**Product**
An eight-thruster, battery-powered observation ROV on a tether, carrying a camera and lights.

**Who needs it and why**
- Colleges, rescue teams and fish farms inspect nets, hulls and lake beds. They own hand tools and a test tank, not a dock.
- Students should see the control electronics and status lights without opening a sealed space.

**Targets**
- Depth 100 m in salt water, IP68, on a 100 m tether.
- Moves in all six directions. At least 1 m/s ahead.
- 1.5 h of slow inspection at an average of 90 W.
- Colour video at 1080p, looking at least 50° up and down. At least 2,000 lm of light.
- Carries a strapped-on instrument weighing 0.5 kg in water.
- Floats up slowly if power fails.

**Limits**
- Fits a case of 600 x 450 x 350 mm inside.
- At most 21 kg in air, so that two people can lift it.
- A snagged tether may pull with 300 N.
- One outside switch stops every thruster.

**Must fit**
- Customers' 22.2 V lithium packs, 140 x 45 x 43 mm, each under 100 Wh for air travel.
- Customers' 25.2 V chargers, without opening the vehicle.
- Metric ISO screws throughout.

**Volume and cost**
- 60 vehicles a year.
- Selling price about 12,000 euros; parts and labour under 5,500 euros.

**Maker**
A small marine equipment firm. It has welding, sheet metal, machining, woodworking and printing, and buys in castings, mouldings, extrusions, forgings, rubber, circuit boards and coatings.

**Design reasoning**

**What the brief asks in numbers**

- Pressure at 100 m: 1,025 x 9.81 x 100 = 1.0 MPa.
- Drag at 1 m/s, as a blunt box 0.50 x 0.31 m with a drag coefficient of 1: about 80 N.
- Energy: 90 W x 1.5 h = 135 Wh.
- Handling mass: 19 kg, or 186 N. Each lifting eye and handle must bear half of that, about 95 N.
- Tether snatch: 340 N, aft and up. The 300 N asked may come from any side.

**Staying upright and going any way**

1. *Thruster layout.* Two level thrusters along the hull and two across would give 128 N each way. I set all four at 45° across the corners instead: 4 x 64 x 0.707 = 181 N both ahead and sideways, if reverse thrust equals forward. The elliptical blade sections favour neither direction. Four more thrusters lift, roll and pitch the vehicle. Their tops lean 10° inward, so the jets leave down and outboard, and they still lift 4 x 64 x cos 10° = 252 N.

2. *Three dry housings, not one.* One tube of equal cross-section would need a bore of about 104 x √3 = 180 mm. It would fit, but every battery change would expose the control electronics, and one leak would end everything. Two battery housings lie low, 120 mm apart, with the control housing above them and foam on top. Heavy below and light above rights the vehicle.

3. *Two packs.* One pack of 135 Wh breaks the air-travel limit. Two of 22.2 V x 3.3 Ah hold 73 Wh each. Each feeds the four thrusters of its side: 4 x 12 = 48 A, on a board for 50 A.

**Keeping 1 MPa out**

4. *Lower tubes.* These are 6061, 110 mm outside with a 3 mm wall. Hoop stress is 1.0 x 55 / 3 = 18 MPa. Metal also carries the speed controllers' heat to the water, through an aluminium angle on the rear flange.

5. *Upper tube.* Computer, autopilot, modem and camera give off only about 11 W, so this tube can be clear acrylic and show the electronics. Its 6 mm wall thins to 4.5 mm at the seals, where the bore sees 2 x 1.0 x 55² / (55² - 50.5²) = 12.7 MPa of compression. It has no holes, which could start cracks; stays hold its flanges from outside.

6. *Seals.* One flange design serves all six ends, with two radial O-rings and one face O-ring. Depth pushes the flanges in. Only inside pressure pushes them out, so relief valves open at 0.5 bar: 0.05 MPa x 8,010 mm² = 400 N, or 200 N for each lock screw or stay.

**A thruster without a shaft seal**

7. *Flooded motor.* A dry motor needs a rotating seal at 1 MPa. A potted stator and coated rotor run wet on water-lubricated bushes. Ideal power for 64 N from an 83 mm ducted propeller is 64^1.5 / √(4 x 1,025 x 0.0042) = 123 W. The motor gives 0.5 N m at 3,800 rpm, or 199 W. Thrust loads the bush flange at about 1 MPa.

8. *Moulded shells.* All eight thrusters share the same shells, which makes 480 sets a year. That justifies moulds for duct, nose cone and tail cone, and serves the cost limit. Propellers come in two hands, 240 of each a year, and are printed in PA12.

**A frame that carries pulls, not pressure**

9. *Plates.* Carbon laminate is stiffer, but it costs more and drives corrosion of aluminium in sea water. Phenolic laminate serves the price: a 5 mm base and two identical 4 mm decks.

10. *Clamps.* Cradles and yokes hold the lower tubes, saddles and top clamps the upper one. They close metal to metal over ribbed rubber, so screw torque never reaches the tubes.

11. *Tether.* It pulls on a 12 x 15 mm bar in the yokes. The upward 204 N acts 119 mm behind the rear screw, where the hole leaves 7.5 mm of width: 24.2 N m / 281 mm³, plus the direct pull, is about 88 MPa; 300 N straight up gives 127 MPa, against a yield of 276 MPa.

12. *Vertical thrusters.* One side's pair tips its upright with 128 N x 90 mm = 11.5 N m. Two struts, 86 mm above the deck, take 67 N each.

13. *Handles.* Eight bent 316 bars join base and decks, and stand outside the thrusters as bumpers.

**Seeing, stopping and plugging in**

14. *Camera.* The camera and cradle, at most 30 g and 33 mm ahead of the axis, need 0.01 N m. The servo is rated at 0.07 N m. Over ±60° the cradle's corners clear the dome by 3 mm.

15. *Stop.* One two-pole switch opens a separate loop to each power board. A parted link cable does the same.

16. *Cables.* Every wet lead ends in an angled plug on a rear cap and lies flat across it. A modem needs only two tether cores. Charging uses a capped socket in each lower rear cap.

**How each family is made**

- Base and decks: routed phenolic.
- Clamps and uprights: 6061 plate of 10 and 12 mm, laser-cut flat, then tapped.
- Stays, tie bars, tow bar, beams, hangers, heat angles: sawn 6061 stock, drilled in jigs.
- Corner brackets: 316, laser-cut and bent. Ballast: 316, laser-cut. Handles and rails: 316 bar, bent.
- Tubes, flanges, caps, front covers and rings, motor bases and bells: turned. Shafts: turned and ground.
- Feet: turned acetal.
- Duct: PBT-GF30; cones: ASA. Both moulded, with about 1° of draft. The ducts' pad holes are then tapped M3.
- Float: moulded polyurethane foam with at least 1.5° of draft, hard-coated. Side floats: sawn foam.
- Tray rings, battery boxes, camera parts: printed PA12, then tapped. Trays: laser-cut 5052.
- Bought: dome, motor windings and magnets, bushes, connectors, valves, lights, light guides, electronics, seals, anodes.

**Assembly and service**

1. Build the motors, fit them in their ducts, add the mounts and pot the leads.
2. Fill the trays, join them to the rear flanges and close the housings, leaving the lower front ends off.
3. Fit feet, rails and cradles to the base, then the horizontal thrusters.
4. Lay in the lower housings; add yokes, tow bar, handles and decks.
5. Lay in the upper housing; add stays, top clamps, struts, beams and vertical thrusters.
6. Plug in the cables, fit the float, then batteries and front ends. Vacuum-test, and trim in a pool.

To change a pack, let out any pressure at the relief valve's test port, take out two lock screws and jack off the front end.

**Check against the brief**

The cell balancing called for below is not yet in the model that follows, and holds up its release.

- Size: met, about 503 x 391 x 309 mm over handles and tether eye, in 600 x 450 x 350 mm.
- Mass: met at 19 kg of the 21 kg allowed; this includes accessories while carrying.
- Floats up: to be tested. Estimated displacement is 17.8 l, so the trimmed vehicle must weigh about 17.6 kg in fresh water. At 19 kg it would sink, so the accessories come off before a dive. The sea needs two more ballast discs. A foam grade that keeps its volume at 1 MPa must still be chosen.
- Depth and IP68: to be tested. The tube stresses above are low against about 276 MPa for 6061 and 100 MPa for acrylic, but an endless acrylic tube of this wall would buckle near 1.25 MPa, so the upper housing has the least margin. Its buckling with creep and out-of-roundness has to be worked out first.
- 100 m tether: to be tested. The vehicle has its socket, eye and modem; the cable itself is still to be chosen.
- Six directions: met by the layout. 1 m/s: to be tested; the thrusters give up to 181 N at a standstill, against about 80 N of drag. The tether's drag and the thrust left at speed have yet to be worked out.
- 1.5 h: missed if a fifth stays in the packs, as is usual for LiPo. Of their 147 Wh, 117 Wh then last 1.3 h. Packs of 3.9 Ah (87 Wh) would do; whether customers can get them in this size has to be asked. Cruising at 1 m/s takes more than the standstill power for that thrust, 4 x 12 x 22.2 x (80 / 181)^1.5 = 313 W; with 11 W of electronics it lasts an estimated 22 minutes at most.
- Camera: met, 1080p and ±60° against 50°. Light: met, 2,400 lm against 2,000 lm.
- Instrument of 0.5 kg: to be tested. Taking off three ballast discs frees 0.5 kg in fresh water. All three sit at the bow, so the instrument must too.
- Tether pull: to be tested. The bar bears it, but the M5 eye bears a slanting pull only while it stays tight on its shoulder: settle its torque and locking, or fit a larger eye.
- Stop switch: met by the circuit.
- Packs and air travel: met, at 73 Wh each against 100 Wh, in boxes with 0.5 mm of play a side.
- Charger: not shown for packs with a built-in balancing board; it needs a lead with the vehicle's wet plug. A diode keeps the socket's pins dead, so a charger that first senses the pack won't start; the buyer must say which type customers own. Missed for any other pack, which could overcharge a cell and burn: each power board must balance such a pack's cells by its balance lead and block the charger unless all read safe. Room for this on the board, and how it tells the two kinds of pack apart, have to be worked out.
- Metric ISO screws throughout: met. Tapping screws would miss it, so the plastic parts take M2 and M3 screws in tapped threads, two to three diameters deep. Threaded inserts need holes of 3.2 and 4 mm, which would leave 1.2 mm of wall in the ducts' bosses and 0.8 mm beside the servo; tapped threads leave 1.7 and 1.4 mm. Full thrust tips a duct with 64 N x 53 mm = 3.4 N m. That pulls about 85 N on the most loaded screw, or 3 MPa on 6 mm of thread.
- Visible electronics: met for computer and modem, once four screws release the float. Autopilot and interface board hang under the tray, out of sight, so the interface board carries a status light for each, and two light guides bring these up through the tray.
- Cost: not costed; parts and labour must be priced against 5,500 euros before release. Phenolic plates, one thruster design and one flange design serve it.

Trade-offs I accept: changing a stator or duct means digging out potting. A vertical thruster must come off its beam before its tail cone clears the deck. Bush wear is untested and stays open: 1 MPa at 1.6 m/s must be checked against the maker's limit, then run.

design.py (build123d, millimetres) builds the pieces and their assembly, and ends with product, the parts list, where each made piece names the folder of its shop programs. Its other words: bodies: what moves as one, the first standing still; joins: how the copies of a body hold; joints: a tree, each at 0 in the pose drawn; cables: drawn only; order: each copy with the way it comes from, and how far; show: about six seconds of the product at work; yearly: how many are made in a year; spec: the ratings, loads, sizes and flows of such a product; drives: what moves each axis; balances: it walks, flies, swims or balances. Part 1 of 4:

FILE: design.py
"""Eight-thruster observation ROV, rated to 100 m. x is to port, y aft, z up; the dome looks along -y."""

import functools
import math
from collections import namedtuple

from build123d import *


# Base plate and decks. Outlines are (x, y, corner radius).
FOOT_H, FOOT_TOP_D, FOOT_SOLE_D = 28, 24, 16
FOOT_X, FOOT_Y = 155, 150
BASE_T, DECK_T = 5, 4
BASE_TOP = FOOT_H + BASE_T
BASE_QUARTER = [(68, 168, 60), (152, 187, 40), (187, 187, 14), (234, 139, 10), (234, 81, 14), (170, 58, 40)]
SLOT_X, SLOT_L, SLOT_W = 70, 94, 5
SLOT_Y = (150, 121, 40, 13)  # the inner rows drain the plate
DECK_IN, DECK_OUT = 42, 105
DECK_HALF = [(DECK_OUT, 77, 12), (191, 127, 16), (213, 119, 10), (231, 136, 7), (195, 172, 8), (76, 103, 12), (DECK_IN, 103, 5)]
BALLAST_D, BALLAST_T, BALLAST_HOLE, BALLAST_NUT_HOLE = 56, 10, 7.2, 6.9  # 190 g each
# Eight stations under the base plate. The three at the bow trim it level and 0.2 kg light in fresh water; sea water takes the two amidships too
BALLAST_STATIONS = [(x, s * y) for s in (-1, 1) for x, y in ((0, 108), (60, 95), (-60, 95), (0, 30))]
BALLAST_FITTED = BALLAST_STATIONS[:3]

# Pressure housings, along their own z; z = 0 of flange, ring and cap is the end of the tube or the flange's face
TUBE_D, TUBE_L, LOWER_BORE, UPPER_BORE = 110, 272, 104, 98  # bores and length
SEAL_D, SPIGOT_PLAY = 101, 0.1
UPPER_SEAL, LOWER_SEAL = (24, 3), (32, 6)  # depth of the seal bore, and length of the ramp behind it
MOUTH_D, MOUTH_L = 102.6, 7.5  # the O-rings pass the lock screws' holes untouched
FLANGE_D, FLANGE_ID, COLLAR_T, SPIGOT_L = 115, 82, 10, 22
BOLT_CIRCLE, BOLTS = 106, 8
RADIAL_RING, RADIAL_CORD, GROOVE_W, GROOVE_Z = 97, 2.5, 3.3, (-12.5, -18.5)  # 20% squeeze
FACE_RING, FACE_CORD, FACE_GROOVE_W, FACE_GROOVE_T = 88, 2, 2.7, 1.5  # 25% squeeze
FACE_STRETCH = 0.4  # the face O-ring clings to its groove while the cover is off
LOCK_Z, LOCK_ANGLES, TRAY_CIRCLE = -5, (90, 270), 89.5
# One lock screw of each lower housing carries a sleeve, which stands in a hole of the base plate and fixes the housing's roll and place
KEY_D, KEY_HOLE, LOWER_KEY_L, ACCESS_D = 6, 6.2, 12, 8
# The acrylic tube has no holes. Two stays hold each of its flanges, by sleeves on the collar, with play for the tube's swelling and shrinking
STAY_W, STAY_H, STAY_HOLE, STAY_END, UPPER_KEY_L = 8, 12, 7, 7, 10
DOWEL_D, DOWEL_L, DOWEL_PRESS = 3, 8, 0.03  # clocks the rear cap
RING_ID, RING_T, RING_GAP, RING_ROUND = 87, 9.7, 0.3, 1.5
PORT_D, PORT_T, PORT_PLAY = 99, 5, 0.4
DOME_R, DOME_WALL, DOME_SKIRT = 42, 4, 12
CAP_T, ENTRY_CIRCLE, ENTRIES, ENTRY_D = 8, 58, 8, 10.2  # M10 bulkhead fittings
ENTRY_FLATS, ENTRY_HEAD, ENTRY_THREAD, CABLE_D = 17, 6, 16, 5
NIPPLE_D, NIPPLE_L, PLUG_D, PLUG_GRIP, CHARGE_CAP_L = 12, 8, 15, 8, 13  # the wet connectors
PLUG_AXIS, PLUG_END, PLUG_TAIL, PLUG_REACH, GLAND_FLATS, GLAND_L = 20, 26, 9, 17, 11, 8  # their plugs are angled, so that the cables lie flat on the caps
# An anode is screwed into a blind boss on each rear cap, and into each cradle. It seals nothing, and is changed from outside
ANODE_FLATS, ANODE_H, ANODE_THREAD, ANODE_STUD, ANODE_BOSS_D, ANODE_BOSS_H = 17, 14, 5, 8, 20, 9
ENTRY_RING, ENTRY_CORD, ENTRY_GROOVE_T = 11, 2, 1.5  # 25% squeeze
EDGE = 0.5
LOWER_X, UPPER_Y, UPPER_Z = 60, 8, 211

# Tube clamps, cut from plate and drawn flat: x across, y up from the tube's axis
CRADLE_H, CRADLE_W, CRADLE_T, CRADLE_Y = 61.5, 129, 12, 75
LOWER_Z = BASE_TOP + CRADLE_H
DECK_Z = LOWER_Z + CRADLE_H
DECK_TOP = DECK_Z + DECK_T
# Every lined clamp closes metal to metal, so the squeeze of the liner's soft ribs alone sets the grip: about 0.5 MPa on the acrylic tube
LINER_T, LINER_SQUEEZE, UPPER_LINER_T, UPPER_LINER_SQUEEZE = 1.5, 0.3, 2.5, 0.5
LINER_WEB, LINER_RIBS, LINER_RIB_W = 0.6, 3, 2
CLAMP_R, UPPER_CLAMP_R = TUBE_D / 2 + LINER_T - LINER_SQUEEZE, TUBE_D / 2 + UPPER_LINER_T - UPPER_LINER_SQUEEZE
YOKE_SCREW_X, YOKE_EAR, YOKE_NOTCH = 123.5, 26, 28
CRADLE_FOOT_X, YOKE_TOP_X = (-100, 0, 100), (89, 99)
SADDLE_W, SADDLE_R, SADDLE_T, SADDLE_Y, SADDLE_FOOT_X = 67, 62, 10, 94, 55
TOP_CLAMP_H, TOP_SCREW_X, TOP_FLAT_X = 39, 62, 56
LOWER_TIE, LOWER_TIE_AT = 10, (115, -47)
UPPER_TIE, UPPER_TIE_AT = 8, (51, 35)
ANODE_Y = -36
# The tow bar lies in the yokes' notches, at the height of the centre of mass; the tether is shackled to its eye, aft of all plugs and cables
TOW_W, TOW_H, TOW_FORE, TOW_AFT = 12, 15, -85, 175
TOW_Z = LOWER_Z + YOKE_NOTCH

# Uprights, beams and thruster mounts
UPRIGHT_X, UPRIGHT_T, UPRIGHT_W, UPRIGHT_H, UPRIGHT_SCREW_Y = 90, 10, 134, 108, 59
UPRIGHT_WINDOW_W, UPRIGHT_WINDOWS = 102, ((10, 62), (76, 97))
UPRIGHT_TOP = DECK_TOP + UPRIGHT_H
# Two struts brace each upright against the upper housing's clamps, and take the vertical thrusters' tilting moment
BRACE_X, BRACE_Z, BRACE_FLATS, BRACE_STUD = UPPER_TIE_AT[0] + UPPER_TIE / 2, UPPER_Z + UPPER_TIE_AT[1], 7, 6
BRACE_L = UPRIGHT_X - UPRIGHT_T / 2 - BRACE_X
BEAM_X, BEAM_TOP, BEAM_L, BEAM_W, BEAM_H, BEAM_T = UPRIGHT_X + UPRIGHT_T / 2, 238, 176, 20, 15, 4
BEAM_SCREW_Y, BEAM_SCREW_Z = (-55, 0, 55), 229
MOUNT_T, HANGER_W, HANGER_L, HANGER_SCREW_X, HANGER_SCREW_Y = 10, 28, 35, 109.5, 9
BRACKET_T, BRACKET_R, BRACKET_K, BRACKET_BEND = 4, 4, 0.38, 135
BRACKET_BAR, BRACKET_SCREW_X, BRACKET_SCREW_Z = (-49, -11), (127, 143), -30
BRACKET_SCREWS = [(x, BRACKET_SCREW_Z) for x in BRACKET_SCREW_X]
GROMMET_D, GROMMET_L = 8, 13

# Thruster, along its own z: z = 0 is the base of the nose cone, and the pad faces +x
LIFT_X, LIFT_Y, LIFT_Z, LIFT_LEAN = 163, 73.5, 263.5, 10
CORNER_X, CORNER_Y, CORNER_ANGLE = 186, 128, 45
HUB_R, NOSE_H, TAIL_Z, TAIL_H = 19.5, 25, -73, 30
DUCT_R, DUCT_EXIT_R, DUCT_TOP, RIM_Z, DUCT_BOTTOM, DUCT_MID = 47.5, 45.5, -15, -17.5, -70, -42
THROAT_R, SHELL, MOULD_DRAFT = 42.5, 2.5, 1
POD_L, POD_BORE, POD_FLOOR, POD_SCREW_Y, POD_BOSS_D = 28, 18, 3, 14, 7.5
NOSE_SEAT, NOSE_RECESS_D, NOSE_LIP_R, NOSE_LIP_H = 2.5, 6.2, 18.2, 1.5
STRUT_T, STRUT_ROOT_Z, STRUT_TIP_Z, TAIL_STRUT_T = 4, -8, -18.5, 3.5
PAD_X, PAD_W, PAD_TOP, PAD_BOTTOM, PAD_RIM = 53, 24, -22, -56, 2.1
PAD_BOSS, PAD_HOLE_L = 3.2, 9.6
PAD_SCREWS = [(y, z) for y in (-7, 7) for z in (-38, -50)]
LEAD_X, LEAD_KNEE_Z, LEAD_SLOPE, LEAD_WAY, LEAD_WALL = 12.5, -12.7, 21, 6, 1.7  # the motor lead runs inside one strut
LEAD_WINDOW_Z, LEAD_WINDOW_L = -25.3, 8
STRAP_W, STRAP_T, STRAP_SUNK, STRAP_PLAY = 13, 1.8, 1.5, 0.1
BARB, BARB_RAKE, HEEL_PLAY = 0.9, 25, 0.4  # a pull draws the raked hooks in
# Two short latches in the duct's exit lock the tail cone, each by a pip in a hole under the strap; 10 N frees one
LATCH_W, LATCH_T, LATCH_Y, LATCH_TOP = 8, 1.5, THROAT_R - 0.1, -56.5
PIP_D, PIP_H, PIP_Z, PIP_HOLE = 4.6, 1.15, -60, 5
# Water floods the pod and runs through motor and bushes, and drains out again
FLOOD_X, FLOOD_D, FLUSH_D, DRAIN_D = -13, 4, 4.5, 2
VENT_W, VENT_H, VENT_Y, VENT_DRAFT = 3, 8, 11.6, 4  # the mould's halves shut on the vents' leaning ends
BLADES, PROP_R, PROP_PITCH, PROP_Z, PROP_TOP = 3, THROAT_R - 1, 80, -46, -34
BLADE_ROWS = [(14, 25, 3.4), (23, 34, 2.8), (33, 43, 2.2), (42, 40, 1.8)]  # radius, chord, thickness
# The motor
MOTOR_FLANGE_T, PILOT_L, STATOR_SEAT, BEARING_TUBE_D, BEARING_TUBE_L = 5, 3, 2, 10, 27
STATOR_D, STATOR_L, STATOR_STACK, STATOR_TEETH = 28, 24, 20, 9
SHAFT_D, SHAFT_L, BUSH_D, BUSH_L, BUSH_FLANGE_D, BUSH_FLANGE_T, END_PLAY = 5, 55, 7, 8, 11, 1, 0.3
BUSH_PRESS, BUSH_BORE = 0.04, 5.1  # pressing closes the bore to 5.06
WATER_GROOVES, WATER_GROOVE_W, WATER_GROOVE_T, THRUST_WASHER_D, THRUST_WASHER_T = 3, 1, 0.3, 12, 1
SEAT_D, SHAFT_HEAD_D, SHAFT_HEAD_T, SHAFT_GROOVE_D, SHAFT_GROOVE_W, COLLAR_L = 6, 8, 1.5, 4.2, 3.6, 6
CAN_D, CAN_ID, CAN_L, MAGNET_ID, MAGNETS = 35, 32, 28, 28.8, 12
BELL_T, BELL_STEP, BELL_HUB_D, BELL_HUB_L, PROP_SCREW_X, PROP_WALL = 5, 2, 10, 4, 10, 3
STATOR_Z = -POD_L - MOTOR_FLANGE_T - STATOR_SEAT
TUBE_END_Z = -POD_L - MOTOR_FLANGE_T - BEARING_TUBE_L
BELL_Z = TUBE_END_Z - BUSH_FLANGE_T - THRUST_WASHER_T - BELL_T
COLLAR_Z = PILOT_L - POD_L + BUSH_FLANGE_T + END_PLAY + THRUST_WASHER_T

# Handles and side rails
HANDLE_W, HANDLE_T, HANDLE_BEND, HANDLE_SPLAY = 12, 6, 15, 12
HANDLE_APEX, HANDLE_REACH, HANDLE_START, HANDLE_SCREWS = -45, 110, 60, (67, 77)
RAIL_X, RAIL_L, RAIL_H, RAIL_D, RAIL_BEND = 160, 104, 38, 6, 9

# Float
FLOAT_TOP, FLOAT_BOTTOM, FLOAT_ROUND, DRAFT = 309, 175, 3, 1.5
FLOAT_CROWN, FLOAT_SHOULDER, FLOAT_NOSE, FLOAT_WING = (76, 146), (141, 260), (129, 187), (166, 138)
WAIST_X, WAIST_R, WAIST_Z, WAIST_Y, WAIST_DRAFT = 99, 64, 239, 91, 2.5
TUNNEL_R, NOTCH_X, NOTCH_W, NOTCH_ROUND = 64, 73, 20, 1.5
NOSE_ROUND, ARCH_Y, ARCH_R = 18, 103, 15  # the wide blend between nose and wing; the round corners of the opening over each beam
FLOAT_SEAT_Z, FLOAT_RECESS_D = 278, 12
CLOSE_TUNNEL_R, CLAMP_POCKET_W = 57.5, 18
SLEEVE_D, SLEEVE_FLANGE_D, SLEEVE_FLANGE_T = 8, 11.5, 1.5  # the screws bear on these, not on the foam
SIDE_FLOAT, SIDE_FLOAT_Z = (28, 130, 70), 168.5  # a block between the upper housing and each upright

# Lights and tether socket
LIGHT_X, LIGHT_Y, LIGHT_D, LIGHT_L, LIGHT_CLAMP_Y, LIGHT_SCREW_X = 130, -148, 33, 50, 113, 22
SOCKET_Y, SOCKET_D, SOCKET_L = 197, 9, 93
SOCKET_NECK, SOCKET_PLAY = 7, 0.2  # the saddle sits in the neck of the metal shell, and shuts it in against the deck
CLIP_T, CLIP_WALL, CLIP_EAR, CLIP_FLANK = 10, 3, 10, 30
CLIP_W = LIGHT_SCREW_X + 5
LIGHT_SEAT = LIGHT_D + 2 * (LINER_T - LINER_SQUEEZE)

# Cable ties: round the edge of each deck, and over two leads on top of it
TIE_W, TIE_T, TIE_OFFSET, LEAD_PITCH = 2.5, 1, 1.6, 5.2
EDGE_TIE_X, EDGE_TIE_Y, DECK_TIE_X, DECK_TIE_Y = 99, 25, 77.6, 92
DECK_TIE_SPAN = LEAD_PITCH + CABLE_D

# Trays and what they carry, from the middle of the tray
TRAY_W, TRAY_L, TRAY_T, TRAY_Z, TRAY_Y = 90, 213, 2, 13, 1
TRAY_SCREW_X, TRAY_SCREW_Y = 39, 100
FORE_SCREWS, AFT_SCREWS = ([(x, y) for x in (-TRAY_SCREW_X, TRAY_SCREW_X)] for y in (-TRAY_SCREW_Y, TRAY_SCREW_Y))
LOWER_RING_D, UPPER_RING_D, TRAY_RING_T, LEDGE_L, LEDGE_SCREW = 100.4, 96.5, 6, 18, 13
# An angle carries each battery tray on the rear flange, and leads the speed controllers' heat to the water
BRIDGE_L, BRIDGE_W, BRIDGE_H, BRIDGE_T, BRIDGE_SCREWS = 96, 30, 20, 4, [*AFT_SCREWS, (0, TRAY_SCREW_Y)]
STANDOFF_D, STANDOFF_L, BOARD_T = 4.2, 8, 1.6
POWER_W, POWER_L, POWER_Y, POWER_HOLES = 78, 106, -32, (68, 56)
INTERFACE_W, INTERFACE_L, INTERFACE_Y, INTERFACE_HOLES = 82, 60, 64, (72, 50)
# Where the sockets stand along the boards' edges, and on their faces
INLET_PITCH, OUTLET_X, SIGNAL_X, SIGNAL_Y = 10.9, (-27, -12, 12, 27), 6, (12, 6, 0, -6)
POWER_PLUGS = {"link": (0, 31), "leak": (-8, 23.5), "light": (-7.5, 6.5), "charge": (-6.25, -3)}
INTERFACE_PLUGS = {"link 0": -3.5, "link 1": 20, "modem": -26, "autopilot": 13, "servo": -11, "computer": -23.75}
LEAK_PLUG, STOP_PLUG, GAUGE_PLUG, PLUG_DEPTH, BATTERY_VOLTS = (1, 4), (34, -0.5), (13, 13.2), 5, 22.2
LOOP_PLUGS, LOOP_OHMS = ((34, 12), (34, -11.5)), 4.7  # the stop loops, and the resistor at the end of each
PROBE, PROBE_GAP = (6, 7, 12), 0.9
COMPUTER, COMPUTER_Y, COMPUTER_HOLES, COMPUTER_PORTS_Y = (56, 85), -58, (49, 58), 52.5  # the Raspberry Pi pattern
# Its plugs: x, height over the board, width, thickness
COMPUTER_PLUGS = {"modem": (-18, 7, 13, 11), "autopilot": (1, 4, 15, 7), "camera": (19, 4, 15, 7)}
COMPUTER_PLUG_L, SUPPLY_PLUG, SUPPLY_PLUG_Y = 20, (11, 16, 6), -18
BATTERY, BATTERY_Y, BATTERY_PAD, BATTERY_PLAY = (45, 140, 43), -28, 2, 0.5
BOX_WALL, BOX_LUG, BOX_SCREW_X, BOX_SCREW_Y = 2, 9, 28.5, (-58, 20)
BOX_GRIP, BOX_FLARE, BOX_FLARE_L = 25, 3, 8  # the side walls leave this much of the battery to the fingers
BATTERY_STRAP_W, BATTERY_STRAP_T, BATTERY_STRAP_Z = 16, 1, -33
ESC, ESC_X, ESC_Y = (16, 32, 7), (-33, -15, 15, 33), 78
LEAD_SLOT = (0, 64, 14, 34)  # the leads from the lower half of the cap come up through the battery tray here
AUTOPILOT, AUTOPILOT_Y, MODEM, MODEM_Y = (44, 70, 15), -50, (56, 42, 14), 75
MOUNT_SCREWS = [(x, -TRAY_SCREW_Y) for x in (-10, 10)]
# Light guides stand in the control tray, over the status lights on the interface board's upper side
GUIDE_D, GUIDE_L, GUIDE_HEAD_D, GUIDE_HEAD_T, GUIDE_SPOTS = 3, 6.5, 4, 1, [(35, 59), (35, 69)]

# Camera head, from the tilt axis
TILT_Y, TILT_RANGE = -142, 60
CAMERA_W, CAMERA_HOLES, CAMERA_Y, LENS_D, LENS_Y = 32, 28, -14.5, 14, -33
FACE_W, FACE_Y, FACE_T, CHEEK_X, CHEEK_T = 40, -21, 2.5, 17.5, 2.5
SERVO_EARS, SERVO_EAR_X, HORN_SCREW_Z, PIVOT_D = (-8.5, 19.5), 3, 6.5, 3

# ISO 261 pitches, fine for the bulkhead fittings; head diameter, head height and key of ISO 4762 and ISO 7380
PITCH = {2: 0.4, 2.5: 0.45, 3: 0.5, 4: 0.7, 5: 0.8, 10: 1}
CAP_HEAD = {2: (3.8, 2, 1.5), 3: (5.5, 3, 2.5), 4: (7, 4, 3), 5: (8.5, 5, 4)}
BUTTON_HEAD = {2.5: (4.7, 1.4, 1.5), 3: (5.7, 1.65, 2), 4: (7.6, 2.2, 2.5), 5: (9.5, 2.75, 3)}
SUNK_HEAD = {4: (9, 2.5)}  # head diameter and key of ISO 10642
CLEAR = {2: 2.4, 3: 3.4, 4: 4.5, 5: 5.5}

X, Y, Z = Vector(1, 0, 0), Vector(0, 1, 0), Vector(0, 0, 1)
SIDES = (1, -1)
CORNERS = [(1, -1), (-1, -1), (1, 1), (-1, 1)]
LOW = (Align.CENTER, Align.CENTER, Align.MIN)
HIGH = (Align.CENTER, Align.CENTER, Align.MAX)
Hole = namedtuple("Hole", "at along d depth tap tap_depth ream sink", defaults=(0, 0, 0, 0))


def polar(r, degrees):
    return r * math.cos(math.radians(degrees)), r * math.sin(math.radians(degrees))


def facing(at, way):
    """A place at a point, with its z along way."""
    return Plane(origin=at, z_dir=way).location


def tapped(at, along, size, depth):
    """A thread of that depth in a hole drilled three pitches deeper."""
    return Hole(Vector(at), Vector(along), round(size - PITCH[size], 2), round(depth + 3 * PITCH[size], 1), size, depth)


def drilled(at, along, d, depth, sink=0):
    return Hole(Vector(at), Vector(along), d, depth, sink=sink)


def reamed(at, along, d, depth):
    return Hole(Vector(at), Vector(along), round(d - 0.2, 1), depth, ream=d)


def drill(holes):
    """Takes the holes out of the part being built; each ends in the drill's point."""
    tools = []
    for h in holes:
        wide, deep = (h.tap, h.tap_depth) if h.tap else (h.ream, h.depth - 0.5)
        mouth = [(0, -1), (wide / 2, -1), (wide / 2, deep), (h.d / 2, deep)] if wide else [(0, -1), (h.d / 2, -1)]
        if h.sink:
            mouth = [(0, -1), (h.sink / 2 + 1, -1), (h.d / 2, (h.sink - h.d) / 2)]
        section = Face(Wire.make_polygon([(r, 0, z) for r, z in [*mouth, (h.d / 2, h.depth), (0, h.depth + 0.3 * h.d)]]))
        tools.append(facing(h.at, h.along) * Solid.revolve(section, 360, Axis.Z))
    add(tools, mode=Mode.SUBTRACT)


def outline(corners, plane=Plane.XY):
    """A sketch through corners (x, y) or (x, y, radius)."""
    with BuildSketch() as sketch:
        with BuildLine():
            Polyline([c[:2] for c in corners], close=True)
        make_face()
        for x, y, r in (c for c in corners if len(c) > 2 and c[2]):
            fillet(sketch.vertices().sort_by_distance((x, y, 0))[0], r)
    face = sketch.face()
    return plane * (face if face.normal_at().Z > 0 else -face)


def both_sides(half):
    """The corners of one side, followed by their mirror images in x."""
    return half + [(-c[0], *c[1:]) for c in reversed(half)]


def grid(size, y=0):
    return [(i * size[0] / 2, y + j * size[1] / 2) for i, j in CORNERS]


def flat(place):
    return place.position.X, place.position.Y


def bolt_circle(d, count):
    return [polar(d / 2, 360 * (k + 0.5) / count) for k in range(count)]


# Where the assemblies stand. Port comes before starboard, and bow before stern.
LIFT_PLACES = [Pos(i * LIFT_X, j * LIFT_Y, LIFT_Z) * Rot(0, 0, 90 + 90 * i) * Rot(0, LIFT_LEAN, 0) for i, j in CORNERS]
CORNER_FRAMES = [Plane((i * CORNER_X, j * CORNER_Y, 0), (i * polar(1, CORNER_ANGLE)[0], j * polar(1, CORNER_ANGLE)[1], 0), Z).location for i, j in CORNERS]
CORNER_PLACES = [frame * Plane((0, i * j * DUCT_MID, LOWER_Z), -X, -i * j * Y).location for frame, (i, j) in zip(CORNER_FRAMES, CORNERS)]
THRUSTERS = LIFT_PLACES + CORNER_PLACES
RIGHT_HANDED = (0, 3, 4, 7)
HANDLE_PLACES = [frame * Pos(HANDLE_APEX, 0, BASE_TOP) * Rot(0, 0, s * HANDLE_SPLAY) for frame in CORNER_FRAMES for s in SIDES]
HANDLE_HOLES = [flat(place * Pos(r, 0, 0)) for place in HANDLE_PLACES for r in HANDLE_SCREWS]
HOUSING_AT = [(LOWER_X, 0, LOWER_Z), (-LOWER_X, 0, LOWER_Z), (0, UPPER_Y, UPPER_Z)]
HOUSINGS = [Pos(*at) * Rot(90, 0, 0) for at in HOUSING_AT]
FRONTS = [place * Pos(0, 0, TUBE_L / 2) for place in HOUSINGS]
REARS = [place * Rot(0, 180, 0) * Pos(0, 0, TUBE_L / 2) for place in HOUSINGS]
TRAYS = [Pos(x, y + TRAY_Y, z + TRAY_Z) for x, y, z in HOUSING_AT]
TILT = Pos(0, TILT_Y, UPPER_Z)

FOOT_HOLES = [(i * FOOT_X, j * FOOT_Y) for i, j in CORNERS]
RAIL_HOLES = [(i * RAIL_X, j * RAIL_L / 2) for i, j in CORNERS]
CRADLE_FEET = [(x, s * CRADLE_Y) for s in SIDES for x in CRADLE_FOOT_X]
LOCK_Y, COLLAR_Y = TUBE_L / 2 + LOCK_Z, (TUBE_L + COLLAR_T) / 2
KEY_HOLES, ACCESS_HOLES = ([(i * LOWER_X, j * LOCK_Y) for i in SIDES] for j in SIDES)
BASE_HOLES = {CLEAR[5]: FOOT_HOLES, CLEAR[4]: HANDLE_HOLES + CRADLE_FEET, CLEAR[3]: RAIL_HOLES, KEY_HOLE: KEY_HOLES, BALLAST_NUT_HOLE: BALLAST_STATIONS, ACCESS_D: ACCESS_HOLES}
BASE_SLOTS = [(i * SLOT_X, j * y) for i, j in CORNERS for y in SLOT_Y]
# Each deck has the holes for clamps and ties at both ends, so that one piece serves both sides
LIGHT_HOLES = [(LIGHT_X + s * LIGHT_SCREW_X, LIGHT_CLAMP_Y) for s in SIDES]
DECK_HOLES = [p for p in HANDLE_HOLES if p[0] > 0] + [(x, s * y) for s in SIDES for x, y in [
    *[(x, CRADLE_Y) for x in YOKE_TOP_X], (SADDLE_FOOT_X, SADDLE_Y), (UPRIGHT_X, UPRIGHT_SCREW_Y), *LIGHT_HOLES,
    (EDGE_TIE_X, EDGE_TIE_Y), *[(DECK_TIE_X + i * (DECK_TIE_SPAN / 2 + TIE_OFFSET), DECK_TIE_Y) for i in SIDES]]]


# ---------------------------------------------------------------- frame

def make_base_plate():
    with BuildPart() as plate:
        with BuildSketch():
            add(outline(both_sides([(x, -y, r) for x, y, r in BASE_QUARTER] + BASE_QUARTER[::-1])))
            with Locations(BASE_SLOTS):
                SlotOverall(SLOT_L, SLOT_W, mode=Mode.SUBTRACT)
            for d, spots in BASE_HOLES.items():
                with Locations(spots):
                    Circle(d / 2, mode=Mode.SUBTRACT)
        extrude(amount=BASE_T)
    return plate.part


def make_deck():
    with BuildPart() as deck:
        with BuildSketch():
            add(outline(DECK_HALF + [(x, -y, r) for x, y, r in reversed(DECK_HALF)]))
            with Locations(DECK_HOLES):
                Circle(CLEAR[4] / 2, mode=Mode.SUBTRACT)
        extrude(amount=DECK_T)
    return deck.part


FOOT_PROFILE = [(0, 0), (FOOT_SOLE_D / 2 - 1, 0), (FOOT_SOLE_D / 2, 1), (FOOT_TOP_D / 2, FOOT_H - 8), (FOOT_TOP_D / 2, FOOT_H), (0, FOOT_H)]
FOOT_THREAD = tapped((0, 0, FOOT_H), -Z, 5, 13)


def make_foot():
    with BuildPart() as foot:
        revolve(outline(FOOT_PROFILE, Plane.XZ))
        drill([FOOT_THREAD])
    return foot.part


def make_ballast():
    with BuildPart() as weight:
        with BuildSketch():
            Circle(BALLAST_D / 2)
            Circle(BALLAST_HOLE / 2, mode=Mode.SUBTRACT)
        extrude(amount=BALLAST_T)
    return weight.part


HANDLE_H = DECK_Z - BASE_TOP
HANDLE_THREADS = [tapped((r, 0, z), way, 4, HANDLE_T + 1.5) for r in HANDLE_SCREWS for z, way in ((0, Z), (HANDLE_H, -Z))]


def make_handle():
    low, high = HANDLE_T / 2, HANDLE_H - HANDLE_T / 2
    with BuildPart() as handle:
        with BuildLine(Plane.XZ):
            FilletPolyline((HANDLE_START, low), (HANDLE_REACH, low), (HANDLE_REACH, high), (HANDLE_START, high), radius=HANDLE_BEND)
        with BuildSketch(Plane.YZ.offset(HANDLE_START)):
            with Locations((0, low)):
                RectangleRounded(HANDLE_W, HANDLE_T, 2)
        sweep()
        drill(HANDLE_THREADS)
    return handle.part


RAIL_THREADS = [tapped((0, s * RAIL_L / 2, 0), Z, 3, 7) for s in SIDES]


def make_side_rail():
    with BuildPart() as rail:
        with BuildLine(Plane.YZ):
            FilletPolyline((-RAIL_L / 2, 0), (-RAIL_L / 2, RAIL_H), (RAIL_L / 2, RAIL_H), (RAIL_L / 2, 0), radius=RAIL_BEND)
        with BuildSketch():
            with Locations((0, -RAIL_L / 2)):
                Circle(RAIL_D / 2)
        sweep()
        drill(RAIL_THREADS)
    return rail.part


def clamp_blank(corners, seats, r):
    """The flat outline of a clamp half, less the seats of its tubes."""
    with BuildSketch() as blank:
        add(outline(both_sides(corners)))
        with Locations([(x, 0) for x in seats]):
            Circle(r, mode=Mode.SUBTRACT)
    return blank.sketch


CRADLE_HOLES = [
    *[tapped((x, 0, 0), -Y, 4, 14) for x in (-YOKE_SCREW_X, 0, YOKE_SCREW_X)],
    *[tapped((x, -CRADLE_H, 0), Y, 4, 9) for x in CRADLE_FOOT_X],
    tapped((0, ANODE_Y, CRADLE_T / 2), -Z, ANODE_THREAD, CRADLE_T + 2),
    *[tapped((s * x, y, CRADLE_T / 2), -Z, 4, CRADLE_T + 1.5) for s in SIDES for x, y in BRACKET_SCREWS],
    *[drilled((s * LOWER_TIE_AT[0], LOWER_TIE_AT[1], CRADLE_T / 2), -Z, CLEAR[4], CRADLE_T + 1) for s in SIDES]]


def cradle_blank():
    tip, high, low = BRACKET_SCREW_X[1] + 6, BRACKET_SCREW_Z + 10, BRACKET_SCREW_Z - 10
    ear = [(CRADLE_W, high, 2), (tip, high, 4), (tip, low, 4), (CRADLE_W - 3, low - 6, 4)]
    return clamp_blank([(CRADLE_W, 0), *ear, (CRADLE_W - 6, -CRADLE_H, 3)], (-LOWER_X, LOWER_X), CLAMP_R)


def make_cradle():
    with BuildPart() as cradle:
        extrude(cradle_blank(), CRADLE_T / 2, both=True)
        drill(CRADLE_HOLES)
    return cradle.part


YOKE_HOLES = [
    *[drilled((x, 0, 0), Y, CLEAR[4], h + 1) for x, h in ((-YOKE_SCREW_X, YOKE_EAR), (0, YOKE_NOTCH), (YOKE_SCREW_X, YOKE_EAR))],
    *[tapped((s * x, CRADLE_H, 0), -Y, 4, 7.5) for s in SIDES for x in YOKE_TOP_X]]


def yoke_blank():
    ear = [(CRADLE_W, 0), (CRADLE_W, YOKE_EAR, 1), (117.5, YOKE_EAR, 3)]
    return clamp_blank([*ear, (104, CRADLE_H, 2), (38, CRADLE_H, 8), (12, 40, 10), (TOW_W / 2 + 0.5, YOKE_NOTCH)], (-LOWER_X, LOWER_X), CLAMP_R)


def make_yoke():
    with BuildPart() as yoke:
        extrude(yoke_blank(), CRADLE_T / 2, both=True)
        drill(YOKE_HOLES)
    return yoke.part


SADDLE_H = UPPER_Z - DECK_TOP
SADDLE_HOLES = [*[tapped((s * TOP_SCREW_X, -STAY_H / 2, 0), -Y, 4, 13) for s in SIDES], *[tapped((s * SADDLE_FOOT_X, -SADDLE_H, 0), Y, 4, 10) for s in SIDES]]


def saddle_blank():
    with BuildSketch() as blank:
        Circle(SADDLE_R)
        Rectangle(2 * SADDLE_W, SADDLE_H, align=(Align.CENTER, Align.MAX))
        split(bisect_by=Plane.XZ.offset(STAY_H / 2))
        fillet(blank.vertices().filter_by_position(Axis.Y, -SADDLE_H - 1, -SADDLE_H + 1).filter_by_position(Axis.X, -DECK_IN, DECK_IN), 6)
        Circle(UPPER_CLAMP_R, mode=Mode.SUBTRACT)
    return blank.sketch


def make_saddle():
    with BuildPart() as saddle:
        extrude(saddle_blank(), SADDLE_T / 2, both=True)
        drill(SADDLE_HOLES)
    return saddle.part


TOP_CLAMP_HOLES = [
    *[drilled((s * TOP_SCREW_X, STAY_H / 2, 0), Y, CLEAR[4], TOP_CLAMP_H - STAY_H / 2 + 1) for s in SIDES],
    *[drilled((s * UPPER_TIE_AT[0], UPPER_TIE_AT[1], SADDLE_T / 2), -Z, CLEAR[3], SADDLE_T + 1) for s in SIDES]]


def top_clamp_blank():
    return clamp_blank([(SADDLE_W, STAY_H / 2), (SADDLE_W, TOP_CLAMP_H, 1), (TOP_FLAT_X, TOP_CLAMP_H), (16, SADDLE_R, 55)], (0,), UPPER_CLAMP_R)


def make_top_clamp():
    with BuildPart() as clamp:
        extrude(top_clamp_blank(), SADDLE_T / 2, both=True)
        drill(TOP_CLAMP_HOLES)
    return clamp.part


# A stay lies between saddle and top clamp. Its sleeve's hole is at y = 0; the clamp's screw takes the near hole at the bow and the far one at the stern
STAY_SCREW_Y = [COLLAR_Y - SADDLE_Y + s * UPPER_Y for s in SIDES]
STAY_L = max(STAY_SCREW_Y) + SADDLE_T / 2 + STAY_END
STAY_HOLES = [drilled((STAY_W / 2, 0, 0), -X, STAY_HOLE, STAY_W + 1), *[drilled((0, y, STAY_H / 2), -Z, CLEAR[4], STAY_H + 1) for y in STAY_SCREW_Y]]


def make_stay():
    with BuildPart() as stay:
        with Locations((0, STAY_L / 2 - STAY_END, 0)):
            Box(STAY_W, STAY_L, STAY_H)
        drill(STAY_HOLES)
    return stay.part


LOWER_TIE_L, UPPER_TIE_L = 2 * CRADLE_Y - CRADLE_T, 2 * SADDLE_Y - SADDLE_T
LOWER_TIE_HOLES = [tapped((0, s * LOWER_TIE_L / 2, 0), -s * Y, 4, 10) for s in SIDES]
UPPER_TIE_HOLES = [*[tapped((0, s * UPPER_TIE_L / 2, 0), -s * Y, 3, 8) for s in SIDES], *[tapped((UPPER_TIE / 2, s * UPRIGHT_SCREW_Y, 0), -X, 4, UPPER_TIE + 1.5) for s in SIDES]]


def make_lower_tie_bar():
    with BuildPart() as bar:
        Box(LOWER_TIE, LOWER_TIE_L, LOWER_TIE)
        drill(LOWER_TIE_HOLES)
    return bar.part


def make_upper_tie_bar():
    with BuildPart() as bar:
        Box(UPPER_TIE, UPPER_TIE_L, UPPER_TIE)
        drill(UPPER_TIE_HOLES)
    return bar.part


TOW_HOLES = [*[drilled((0, s * CRADLE_Y, TOW_H / 2), -Z, CLEAR[4], TOW_H + 1) for s in SIDES], tapped((0, TOW_AFT, 0), -Y, 5, 13)]


def make_tow_bar():
    with BuildPart() as bar:
        with Locations((0, (TOW_FORE + TOW_AFT) / 2, 0)):
            Box(TOW_W, TOW_AFT - TOW_FORE, TOW_H)
        drill(TOW_HOLES)
    return bar.part


UPRIGHT_HOLES = [
    *[drilled((s * UPRIGHT_SCREW_Y, BRACE_Z - DECK_TOP, UPRIGHT_T / 2), -Z, CLEAR[4], UPRIGHT_T + 1, SUNK_HEAD[4][0]) for s in SIDES],
    *[tapped((s * UPRIGHT_SCREW_Y, 0, 0), Y, 4, 10) for s in SIDES],
    *[tapped((x, UPRIGHT_H, 0), -Y, 5, 13) for x in (-UPRIGHT_SCREW_Y, 0, UPRIGHT_SCREW_Y)],
    *[tapped((x, BEAM_SCREW_Z - DECK_TOP, UPRIGHT_T / 2), -Z, 4, UPRIGHT_T + 1.5) for x in BEAM_SCREW_Y]]


def upright_blank():
    with BuildSketch() as blank:
        add(outline(both_sides([(UPRIGHT_W / 2, 0, 2), (UPRIGHT_W / 2, UPRIGHT_H, 2)])))
        for low, high in UPRIGHT_WINDOWS:
            with Locations((0, (low + high) / 2)):
                RectangleRounded(UPRIGHT_WINDOW_W, high - low, 6, mode=Mode.SUBTRACT)
    return blank.sketch


def make_upright():
    with BuildPart() as upright:
        extrude(upright_blank(), UPRIGHT_T / 2, both=True)
        drill(UPRIGHT_HOLES)
    return upright.part


HANGER_SCREW_SPOTS = [j * LIFT_Y + s * HANGER_SCREW_Y for j in SIDES for s in SIDES]
# The beam is drawn upside down, as it lies on the saw
BEAM_HOLES = [
    *[drilled((0, y, BEAM_TOP - BEAM_SCREW_Z), X, CLEAR[4], BEAM_T + 1) for y in BEAM_SCREW_Y],
    *[drilled((HANGER_SCREW_X - BEAM_X, y, 0), Z, CLEAR[4], BEAM_T + 1) for y in HANGER_SCREW_SPOTS]]


def make_beam():
    section = [(0, 0), (BEAM_W, 0), (BEAM_W, BEAM_T), (BEAM_T, BEAM_T), (BEAM_T, BEAM_H), (0, BEAM_H)]
    with BuildPart() as beam:
        extrude(outline(section, Plane.XZ), BEAM_L / 2, both=True)
        drill(BEAM_HOLES)
    return beam.part


# The hanger is drawn in the thruster's own frame; its mitred end lies level under the beam
HANGER_SEAT = LIFT_PLACES[0].inverse() * Pos(HANGER_SCREW_X, -LIFT_Y, BEAM_TOP - BEAM_T)
HANGER_UP = Plane(HANGER_SEAT).z_dir
LEAD_KNEE = Vector(LEAD_X, 0, LEAD_KNEE_Z)
LEAD_OUT = X.rotate(Axis.Y, LEAD_SLOPE)
LEAD_AT_PAD = LEAD_KNEE + LEAD_OUT * ((PAD_X - LEAD_X) / LEAD_OUT.X)
HANGER_HOLES = [
    drilled(LEAD_AT_PAD - 2 * LEAD_OUT, LEAD_OUT, GROMMET_D, MOUNT_T + 5),
    *[drilled((PAD_X, y, z), X, CLEAR[3], MOUNT_T + 1) for y, z in PAD_SCREWS],
    *[tapped(HANGER_SEAT.position + s * HANGER_SCREW_Y * Y, -HANGER_UP, 4, 8.5) for s in SIDES]]


def make_hanger():
    with BuildPart() as hanger:
        with Locations((PAD_X + MOUNT_T / 2, 0, PAD_BOTTOM)):
            Box(MOUNT_T, HANGER_W, POD_L + HANGER_L, align=LOW)
        split(bisect_by=Plane(HANGER_SEAT), keep=Keep.BOTTOM)
        drill(HANGER_HOLES)
    return hanger.part


# The corner bracket is drawn in its flat's frame: the leg lies on the cradle, and the flange folds back to meet the thruster's pad
BRACKET_Y = CRADLE_Y - CRADLE_T / 2 - BRACKET_T
BRACKET_PLACE = Pos(0, -BRACKET_Y, LOWER_Z) * Rot(90, 0, 0)
BRACKET_APEX = CORNER_X + CORNER_Y - PAD_X * math.sqrt(2) - BRACKET_Y
BEND_START = BRACKET_APEX - (BRACKET_R + BRACKET_T) * math.tan(math.radians(BRACKET_BEND / 2))
BEND_END = BEND_START + math.radians(BRACKET_BEND) * (BRACKET_R + BRACKET_K * BRACKET_T)
BEND_AXIS = Axis((BEND_START, 0, BRACKET_R + BRACKET_T), -Y)
FOLD = Pos(BEND_AXIS.position) * Rot(0, -BRACKET_BEND, 0) * Pos(-BEND_END, 0, -BEND_AXIS.position.Z)
BRACKET_PAD_HOLES = [flat((BRACKET_PLACE * FOLD).inverse() * CORNER_PLACES[0] * Pos(PAD_X, y, z)) for y, z in PAD_SCREWS]


def bracket_blank():
    low, high = BRACKET_BAR
    heel, step, tip = BRACKET_SCREW_X[0] - 5.5, min(BRACKET_PAD_HOLES)[0] - 4.8, max(BRACKET_PAD_HOLES)[0] + 6
    half = HANGER_W / 2
    with BuildSketch() as blank:
        add(outline([(heel, high, 2), (heel, low, 2), (step, low, 6), (tip, -half, 4), (tip, half, 3), (step, half, 3), (step, high, 3)]))
        for d, spots in ((CLEAR[4], BRACKET_SCREWS), (CLEAR[3], BRACKET_PAD_HOLES)):
            with Locations(spots):
                Circle(d / 2, mode=Mode.SUBTRACT)
    return blank.sketch


@functools.cache
def make_corner_bracket():
    low, high = BRACKET_BAR
    leg, flange = (bracket_blank().split(Plane.YZ.offset(x), keep) for x, keep in ((BEND_START, Keep.BOTTOM), (BEND_END, Keep.TOP)))
    with BuildPart() as bracket:
        extrude(leg, BRACKET_T, Z)
        revolve(outline([(low, 0), (high, 0), (high, BRACKET_T), (low, BRACKET_T)], Plane.YZ.offset(BEND_START)), BEND_AXIS, BRACKET_BEND)
        extrude(FOLD * flange, BRACKET_T, Plane(FOLD).z_dir)
    return bracket.part


def make_mirrored_bracket():
    with BuildPart() as bracket:
        add(make_corner_bracket())
        mirror(about=Plane.YZ, mode=Mode.REPLACE)
    return bracket.part


# These two clamps seat on the deck, whose face is y = 0
LIGHT_CLAMP_THREADS, SOCKET_CLAMP_THREADS = ([tapped((s * LIGHT_SCREW_X, 0, 0), -Y, 4, depth) for s in SIDES] for depth in (CLIP_EAR - 0.5, CLIP_EAR + 1.5))


def light_clamp_blank():
    """A solid U, whose flanks run from the screws' shoulders into the round under the light."""
    r, flank = LIGHT_SEAT / 2 + CLIP_WALL, math.radians(CLIP_FLANK)
    apex = -LIGHT_SEAT / 2 - r / math.sin(flank)
    shoulder = apex + CLIP_W / math.tan(flank)
    with BuildSketch() as blank:
        add(outline([(CLIP_W, 0), (CLIP_W, shoulder, 3), (0, apex, r), (-CLIP_W, shoulder, 3), (-CLIP_W, 0)]))
        SlotCenterToCenter(LIGHT_SEAT, LIGHT_SEAT, rotation=90, mode=Mode.SUBTRACT)
    return blank.sketch


def make_light_clamp():
    with BuildPart() as clamp:
        extrude(light_clamp_blank(), CLIP_T / 2, both=True)
        drill(LIGHT_CLAMP_THREADS)
    return clamp.part


def socket_clamp_blank():
    with BuildSketch() as blank:
        add(outline(both_sides([(CLIP_W, 0), (CLIP_W, -CLIP_EAR, 1)])))
        with Locations((0, -SOCKET_D / 2)):
            Circle(SOCKET_D / 2 + CLIP_WALL)
        split(bisect_by=Plane.XZ)
        SlotCenterToCenter(SOCKET_D, SOCKET_NECK + SOCKET_PLAY, rotation=90, mode=Mode.SUBTRACT)
    return blank.sketch


def make_socket_clamp():
    with BuildPart() as clamp:
        extrude(socket_clamp_blank(), CLIP_T / 2, both=True)
        drill(SOCKET_CLAMP_THREADS)
    return clamp.part


# ---------------------------------------------------------------- float

def drafted(sketch_at, low, high):
    """A loft between the outlines that sketch_at gives at two heights."""
    return loft([Pos(0, 0, z) * sketch_at(z) for z in (low, high)], ruled=True, mode=Mode.PRIVATE)


def lean(height, draft=DRAFT):
    return height * math.tan(math.radians(draft))


@functools.cache
def float_outside():
    """The faceted block with its waist, notches and screw recesses: what is seen from above."""
    crown = Vector(*FLOAT_CROWN, FLOAT_TOP)
    nose, wing = Vector(*FLOAT_NOSE, FLOAT_BOTTOM), Vector(*FLOAT_WING, FLOAT_BOTTOM)
    shoulder_x, shoulder_z = FLOAT_SHOULDER
    shoulder = Vector(shoulder_x, crown.Y + (nose.Y - crown.Y) * (FLOAT_TOP - shoulder_z) / (FLOAT_TOP - FLOAT_BOTTOM), shoulder_z)
    facets = [(crown, (shoulder - crown).cross(Y)), (shoulder, (wing - shoulder).cross(nose - shoulder))]

    def waist(side, z):
        r = WAIST_R - lean(FLOAT_TOP - z, WAIST_DRAFT)
        return Pos(side * (WAIST_X + 3 * WAIST_R), 0) * Sketch([outline(both_sides([(2 * WAIST_R + r, -LIFT_Y - r, r), (2 * WAIST_R + r, LIFT_Y + r, r)]))])

    def notch(side, z):
        grow, half = lean(z - WAIST_Z), NOTCH_W / 2 + lean(z - UPRIGHT_TOP, WAIST_DRAFT) + 1
        return Pos(side * (NOTCH_X + WAIST_R), 0) * Sketch([outline(both_sides([(WAIST_R + grow, -half, 2), (WAIST_R + grow, half, 2)]))])

    with BuildPart() as block:
        extrude(outline(both_sides([(nose.Y, FLOAT_BOTTOM), (crown.Y, FLOAT_TOP)]), Plane.YZ), wing.X + 10, both=True)
        for i, j in CORNERS:
            for k, (at, normal) in enumerate(facets):
                if k or j > 0:
                    split(bisect_by=Plane((i * at.X, j * at.Y, at.Z), z_dir=(i * normal.X, j * normal.Y, normal.Z)), keep=Keep.BOTTOM)
        add([drafted(functools.partial(waist, i), FLOAT_BOTTOM - 1, FLOAT_TOP + 1) for i in SIDES], mode=Mode.SUBTRACT)
        middle = (shoulder + nose) / 2
        fillet([block.edges().sort_by_distance((i * middle.X, j * middle.Y, middle.Z)).first for i, j in CORNERS], NOSE_ROUND)
        # Every other edge above the parting line is blended, the waist's rim too; the seams within the waist are smooth already
        fillet([e for e in block.edges().filter_by(GeomType.BEZIER, reverse=True) if e.center().Z > FLOAT_BOTTOM + 1], FLOAT_ROUND)
        add([drafted(functools.partial(notch, i), WAIST_Z - 1, FLOAT_TOP + 1) for i in SIDES], mode=Mode.SUBTRACT)
        fillet([e for e in block.edges(Select.NEW) if e.center().Z > WAIST_Z], NOTCH_ROUND)
        with Locations([(i * UPRIGHT_X, j * UPRIGHT_SCREW_Y, FLOAT_SEAT_Z) for i, j in CORNERS]):
            Cone(FLOAT_RECESS_D / 2, FLOAT_RECESS_D / 2 + lean(30), 30, align=LOW, mode=Mode.SUBTRACT)
            Cone(SLEEVE_D / 2 + 0.1, SLEEVE_D / 2 + 0.1 + lean(12), FLOAT_SEAT_Z - UPRIGHT_TOP + 1, align=HIGH, mode=Mode.SUBTRACT)
    return block.part

@functools.cache
def float_hollows():
    """The rooms under the float: a tunnel for the upper housing, and pockets for clamps, stays, uprights, struts and beams."""
    def pocket(x, y, half_w, half_l, top):
        def at(z):
            grow = lean(top - z)
            return Pos(x, y) * Sketch([outline(both_sides([(half_w + grow, -half_l - grow, 1), (half_w + grow, half_l + grow, 1)]))])
        return drafted(at, FLOAT_BOTTOM - 2, top)

    def arch(r, y):
        with BuildSketch(Plane.XZ.offset(-y)) as section:
            with BuildLine():
                tangent = polar(r, DRAFT)
                x, z = tangent[0], UPPER_Z + tangent[1]
                low = x + lean(z - FLOAT_BOTTOM + 2), FLOAT_BOTTOM - 2
                ThreePointArc((x, z), (0, UPPER_Z + r), (-x, z))
                Polyline((x, z), low, (-low[0], low[1]), (-x, z))
            make_face()
        return section.sketch

    with BuildPart() as rooms:
        extrude(arch(CLOSE_TUNNEL_R, 0), SADDLE_Y, both=True)
        add(pocket(0, 0, CLOSE_TUNNEL_R + 1, SADDLE_Y, UPPER_Z + UPPER_TIE_AT[1] + UPPER_TIE / 2 + 2))
        add(pocket(0, 0, FLOAT_WING[0] + 20, WAIST_Y, WAIST_Z))
        add(pocket(0, UPPER_Y, TOP_SCREW_X + STAY_W / 2 + 1, COLLAR_Y + STAY_END + 2, UPPER_Z + STAY_H / 2 + 2))
        add([pocket(0, UPPER_Y + j * COLLAR_Y, FLANGE_D / 2 + UPPER_KEY_L + 3.5, KEY_D, UPPER_Z + KEY_D) for j in SIDES])
        add([pocket(i * (BRACE_X + UPRIGHT_X) / 2, j * UPRIGHT_SCREW_Y, (UPRIGHT_X - BRACE_X) / 2, BRACE_FLATS / 2 + 1.5, BRACE_Z + BRACE_FLATS / 2 + 2) for i, j in CORNERS])
        for j in SIDES:
            extrude(arch(TUNNEL_R, j * SADDLE_Y), FLOAT_NOSE[1], j * Y)
            add(pocket(j * UPRIGHT_X, 0, UPRIGHT_T / 2 + 1, UPRIGHT_W / 2 + 1, UPRIGHT_TOP))
            with BuildPart(mode=Mode.ADD):
                extrude(outline(both_sides([(ARCH_Y + lean(WAIST_Z - FLOAT_BOTTOM + 2), FLOAT_BOTTOM - 2), (ARCH_Y, WAIST_Z, ARCH_R)]), Plane.YZ), FLOAT_WING[0], j * X)
                split(bisect_by=Plane((j * WAIST_X, 0, WAIST_Z), z_dir=(j, 0, -lean(1))))
            with BuildPart(mode=Mode.ADD):
                add(pocket(0, j * (SADDLE_Y + 1), SADDLE_W + 2, CLAMP_POCKET_W / 2, UPPER_Z + TUNNEL_R + 1))
                for i in SIDES:
                    split(bisect_by=Plane((i * (SADDLE_W + 2), 0, UPPER_Z + TOP_CLAMP_H + 7), z_dir=(i, 0, 2.2)), keep=Keep.BOTTOM)
    return rooms.part


def make_float():
    with BuildPart() as body:
        add(float_outside())
        add(float_hollows(), mode=Mode.SUBTRACT)
    return body.part


def make_side_float():
    with BuildPart() as block:
        Box(*SIDE_FLOAT)
    return block.part


# ---------------------------------------------------------------- thruster

def ogive(r, h, base=0):
    """Half the section of a pointed cone with a rounded tip; a negative height points it down."""
    with BuildSketch(Plane.XZ) as section:
        with BuildLine():
            Spline((r, base), (0.8 * r, base + 0.42 * h), (0.4 * r, base + 0.82 * h), (0, base + h), tangents=((-0.12, h / abs(h)), (-1, 0.25 * h / abs(h))))
            Polyline((0, base + h), (0, base), (r, base))
        make_face()
    return section.sketch


def duct_skin(z):
    """The duct's outside radius at that height."""
    return DUCT_R - (DUCT_R - DUCT_EXIT_R) * (RIM_Z - z) / (RIM_Z - DUCT_BOTTOM)


def groove_floor(z):
    """The floor of a strap's groove. It deepens until the strap lies flush at the rim, where the passing water could lift its hook."""
    return duct_skin(z) - STRAP_SUNK - (STRAP_T + STRAP_PLAY - STRAP_SUNK) * (z - DUCT_BOTTOM) / (RIM_Z - DUCT_BOTTOM)


def taper(height):
    return lean(height, MOULD_DRAFT)


def strut(thick, stations):
    """A drafted blade with a round leading edge, standing on the pod's rear plane; stations are (radius, z of the edge)."""
    sections = []
    for r, top in stations:
        half = thick / 2 - taper(top + POD_L)
        sections.append(outline(both_sides([(thick / 2, -POD_L), (half, top, half - 0.2)]), Plane.YZ.offset(r)))
    return loft(sections, ruled=True, mode=Mode.PRIVATE)


def screw_bosses(d, z):
    """The two bosses of the motor screws, run out into the wall."""
    with BuildSketch(Plane.XY.offset(z)) as bosses:
        with GridLocations(1, 2 * POD_SCREW_Y + 8, 1, 2):
            SlotCenterToCenter(8, d, rotation=90)
    return bosses.sketch


def lead_channel():
    """The room inside the third strut, open to the rear."""
    with BuildPart() as channel:
        add(strut(LEAD_WAY, [(POD_BORE / 2 + 0.2 + LEAD_WALL, STRUT_ROOT_Z - SHELL), (DUCT_R - 2, STRUT_TIP_Z + 0.5 - SHELL)]))
        Cone(THROAT_R, THROAT_R - taper(POD_L), POD_L, align=HIGH, mode=Mode.INTERSECT)
    return channel.part


def lead_window():
    with BuildPart() as window:
        with BuildSketch(Plane.YZ.offset(DUCT_R + 1)):
            with Locations((0, LEAD_WINDOW_Z)):
                SlotOverall(LEAD_WINDOW_L, LEAD_WAY - 0.2, rotation=90)
        extrude(amount=THROAT_R - DUCT_R - 2, taper=MOULD_DRAFT)
    return window.part


def pad_pocket():
    """The room in the pad, open toward the nose, that leaves a rim and four screw bosses."""
    (screw_y, front_z), (_, rear_z) = PAD_SCREWS[-2:]
    wide, narrow = PAD_W / 2 - PAD_RIM, screw_y - PAD_BOSS
    corners = [(wide, PAD_TOP + 2), (wide, front_z + PAD_BOSS, 1), (narrow, front_z + PAD_BOSS, 2), (narrow, front_z - PAD_BOSS, 2), (wide, front_z - PAD_BOSS, 1),
               (wide, rear_z + PAD_BOSS, 1), (narrow, rear_z + PAD_BOSS, 2), (narrow, PAD_BOTTOM + PAD_RIM, 1)]
    return extrude(outline(both_sides(corners), Plane.YZ.offset(PAD_X)), THROAT_R - 3 - PAD_X, taper=MOULD_DRAFT, mode=Mode.PRIVATE)


def pad_holes():
    """Moulded at 2.5 and tapped M3; drawn at the thread's diameter."""
    return [facing((PAD_X, y, z), X) * Cylinder(1.5, PAD_HOLE_L, align=HIGH, mode=Mode.PRIVATE) for y, z in PAD_SCREWS]


def hook_notches():
    """Two notches in the rim; their floors fall toward the bore."""
    ledge = groove_floor(RIM_Z)
    side = [(ledge - 5, RIM_Z - lean(5, BARB_RAKE)), (ledge, RIM_Z), (ledge + 5, RIM_Z), (ledge + 5, RIM_Z + 5), (ledge - 5, RIM_Z + 5)]
    return [extrude(outline([(s * y, z) for y, z in side], Plane.YZ), STRAP_W / 2 + STRAP_PLAY, both=True, mode=Mode.PRIVATE) for s in SIDES]


def duct_moulding():
    wall_r = DUCT_R - 2
    section = [(DUCT_R, RIM_Z), (DUCT_R - 0.1, DUCT_TOP, 1), (DUCT_R - SHELL, DUCT_TOP, 1), (THROAT_R + 0.6, DUCT_TOP - 7, 15), (THROAT_R, -POD_L),
               (THROAT_R + 0.4, DUCT_BOTTOM, 0.3), (DUCT_EXIT_R, DUCT_BOTTOM, 0.3)]
    with BuildPart() as pad:
        with BuildSketch(Plane.YZ.offset(PAD_X)):
            with Locations((0, (PAD_TOP + PAD_BOTTOM) / 2)):
                RectangleRounded(PAD_W, PAD_TOP - PAD_BOTTOM, 1)
        extrude(amount=THROAT_R - 3 - PAD_X, taper=-MOULD_DRAFT)
        add(pad_pocket(), mode=Mode.SUBTRACT)
        Cylinder(THROAT_R + 1.8, -2 * DUCT_BOTTOM, mode=Mode.SUBTRACT)
    with BuildPart() as hollow:
        Cone(HUB_R - SHELL - taper(POD_L - POD_FLOOR), HUB_R - SHELL, POD_L - POD_FLOOR, align=HIGH)
        extrude(screw_bosses(POD_BOSS_D, 0), -POD_L, taper=-MOULD_DRAFT, mode=Mode.SUBTRACT)
    with BuildPart() as duct:
        Cone(HUB_R + taper(POD_L) * 0.6, HUB_R, POD_L, align=HIGH)
        # This leaves a seam under the nose cone
        chamfer(duct.edges().filter_by(GeomType.CIRCLE).sort_by().last, EDGE)
        add(hollow.part, mode=Mode.SUBTRACT)
        revolve(outline(section, Plane.XZ))
        add(pad.part)
        for angle in (120, 240):
            add(Rot(0, 0, angle) * strut(STRUT_T, [(HUB_R - 1.5, STRUT_ROOT_Z), (wall_r, STRUT_TIP_Z)]))
        # The third strut is a channel, open to the rear, that carries the lead to a window behind the pad
        add(strut(LEAD_WAY + 2 * LEAD_WALL, [(POD_BORE / 2 - 1.5, STRUT_ROOT_Z + 0.4), (wall_r, STRUT_TIP_Z + 0.5)]))
        add([lead_channel(), lead_window()], mode=Mode.SUBTRACT)
        Cylinder(NOSE_LIP_R + 0.15, NOSE_LIP_H, align=HIGH, mode=Mode.SUBTRACT)
        with Locations((0, 0, -POD_L)):
            Cone(POD_BORE / 2, POD_BORE / 2 + taper(POD_L), POD_L, align=LOW, mode=Mode.SUBTRACT)
        with GridLocations(1, 2 * POD_SCREW_Y, 1, 2):
            Cone(CLEAR[3] / 2, CLEAR[3] / 2 + taper(POD_L) * 0.6, POD_L, align=HIGH, mode=Mode.SUBTRACT)
        with Locations((FLOOD_X, 0, -POD_L)):
            Cone(FLOOD_D / 2, FLOOD_D / 2 + taper(POD_FLOOR + 1), POD_FLOOR + 1, align=LOW, mode=Mode.SUBTRACT)
        add(pad_holes(), mode=Mode.SUBTRACT)
        # Two grooves for the tail cone's straps
        for s in SIDES:
            for z in (DUCT_BOTTOM - 1, RIM_Z):
                with BuildSketch(Plane((0, s * (groove_floor(z) + 2), z))):
                    Rectangle(STRAP_W + 2 * STRAP_PLAY + 1.2 * taper(RIM_Z - z), 4)
            loft(ruled=True, mode=Mode.SUBTRACT)
        add(hook_notches(), mode=Mode.SUBTRACT)
    return duct.part


LATCH_HOLES = [drilled((0, s * groove_floor(PIP_Z), PIP_Z), -s * Y, PIP_HOLE, SHELL + 0.5) for s in SIDES]


def make_duct():
    with BuildPart() as duct:
        add(duct_moulding())
        drill(LATCH_HOLES)
    return duct.part


def make_lead_potting():
    """The sealant that fills the pad round the motor lead, and takes a pull on it."""
    floor = PAD_SCREWS[0][1] + PAD_BOSS
    with BuildPart() as potting:
        add(pad_pocket())
        revolve(outline([(duct_skin(PAD_TOP), PAD_TOP), (duct_skin(floor), floor), (2 * PAD_X, floor), (2 * PAD_X, PAD_TOP)], Plane.XZ), mode=Mode.INTERSECT)
        with Locations(facing(LEAD_AT_PAD, LEAD_OUT)):
            Cylinder(CABLE_D / 2, PAD_W, mode=Mode.SUBTRACT)
    return potting.part


def nose_hollow():
    """The room in the nose cone, with a slot into each screw's recess that lets the air out of the pod."""
    with BuildPart() as hollow:
        revolve(ogive(HUB_R - SHELL, NOSE_H - SHELL - 0.5))
        Cylinder(HUB_R - SHELL, NOSE_LIP_H, align=HIGH)
        extrude(screw_bosses(NOSE_RECESS_D + 3.2, -NOSE_LIP_H), NOSE_H, taper=-MOULD_DRAFT, mode=Mode.SUBTRACT)
        with BuildSketch(Plane.XY.offset(-NOSE_LIP_H)):
            Rectangle(VENT_W, 2 * VENT_Y)
        extrude(amount=VENT_H, taper=VENT_DRAFT)
    return hollow.part
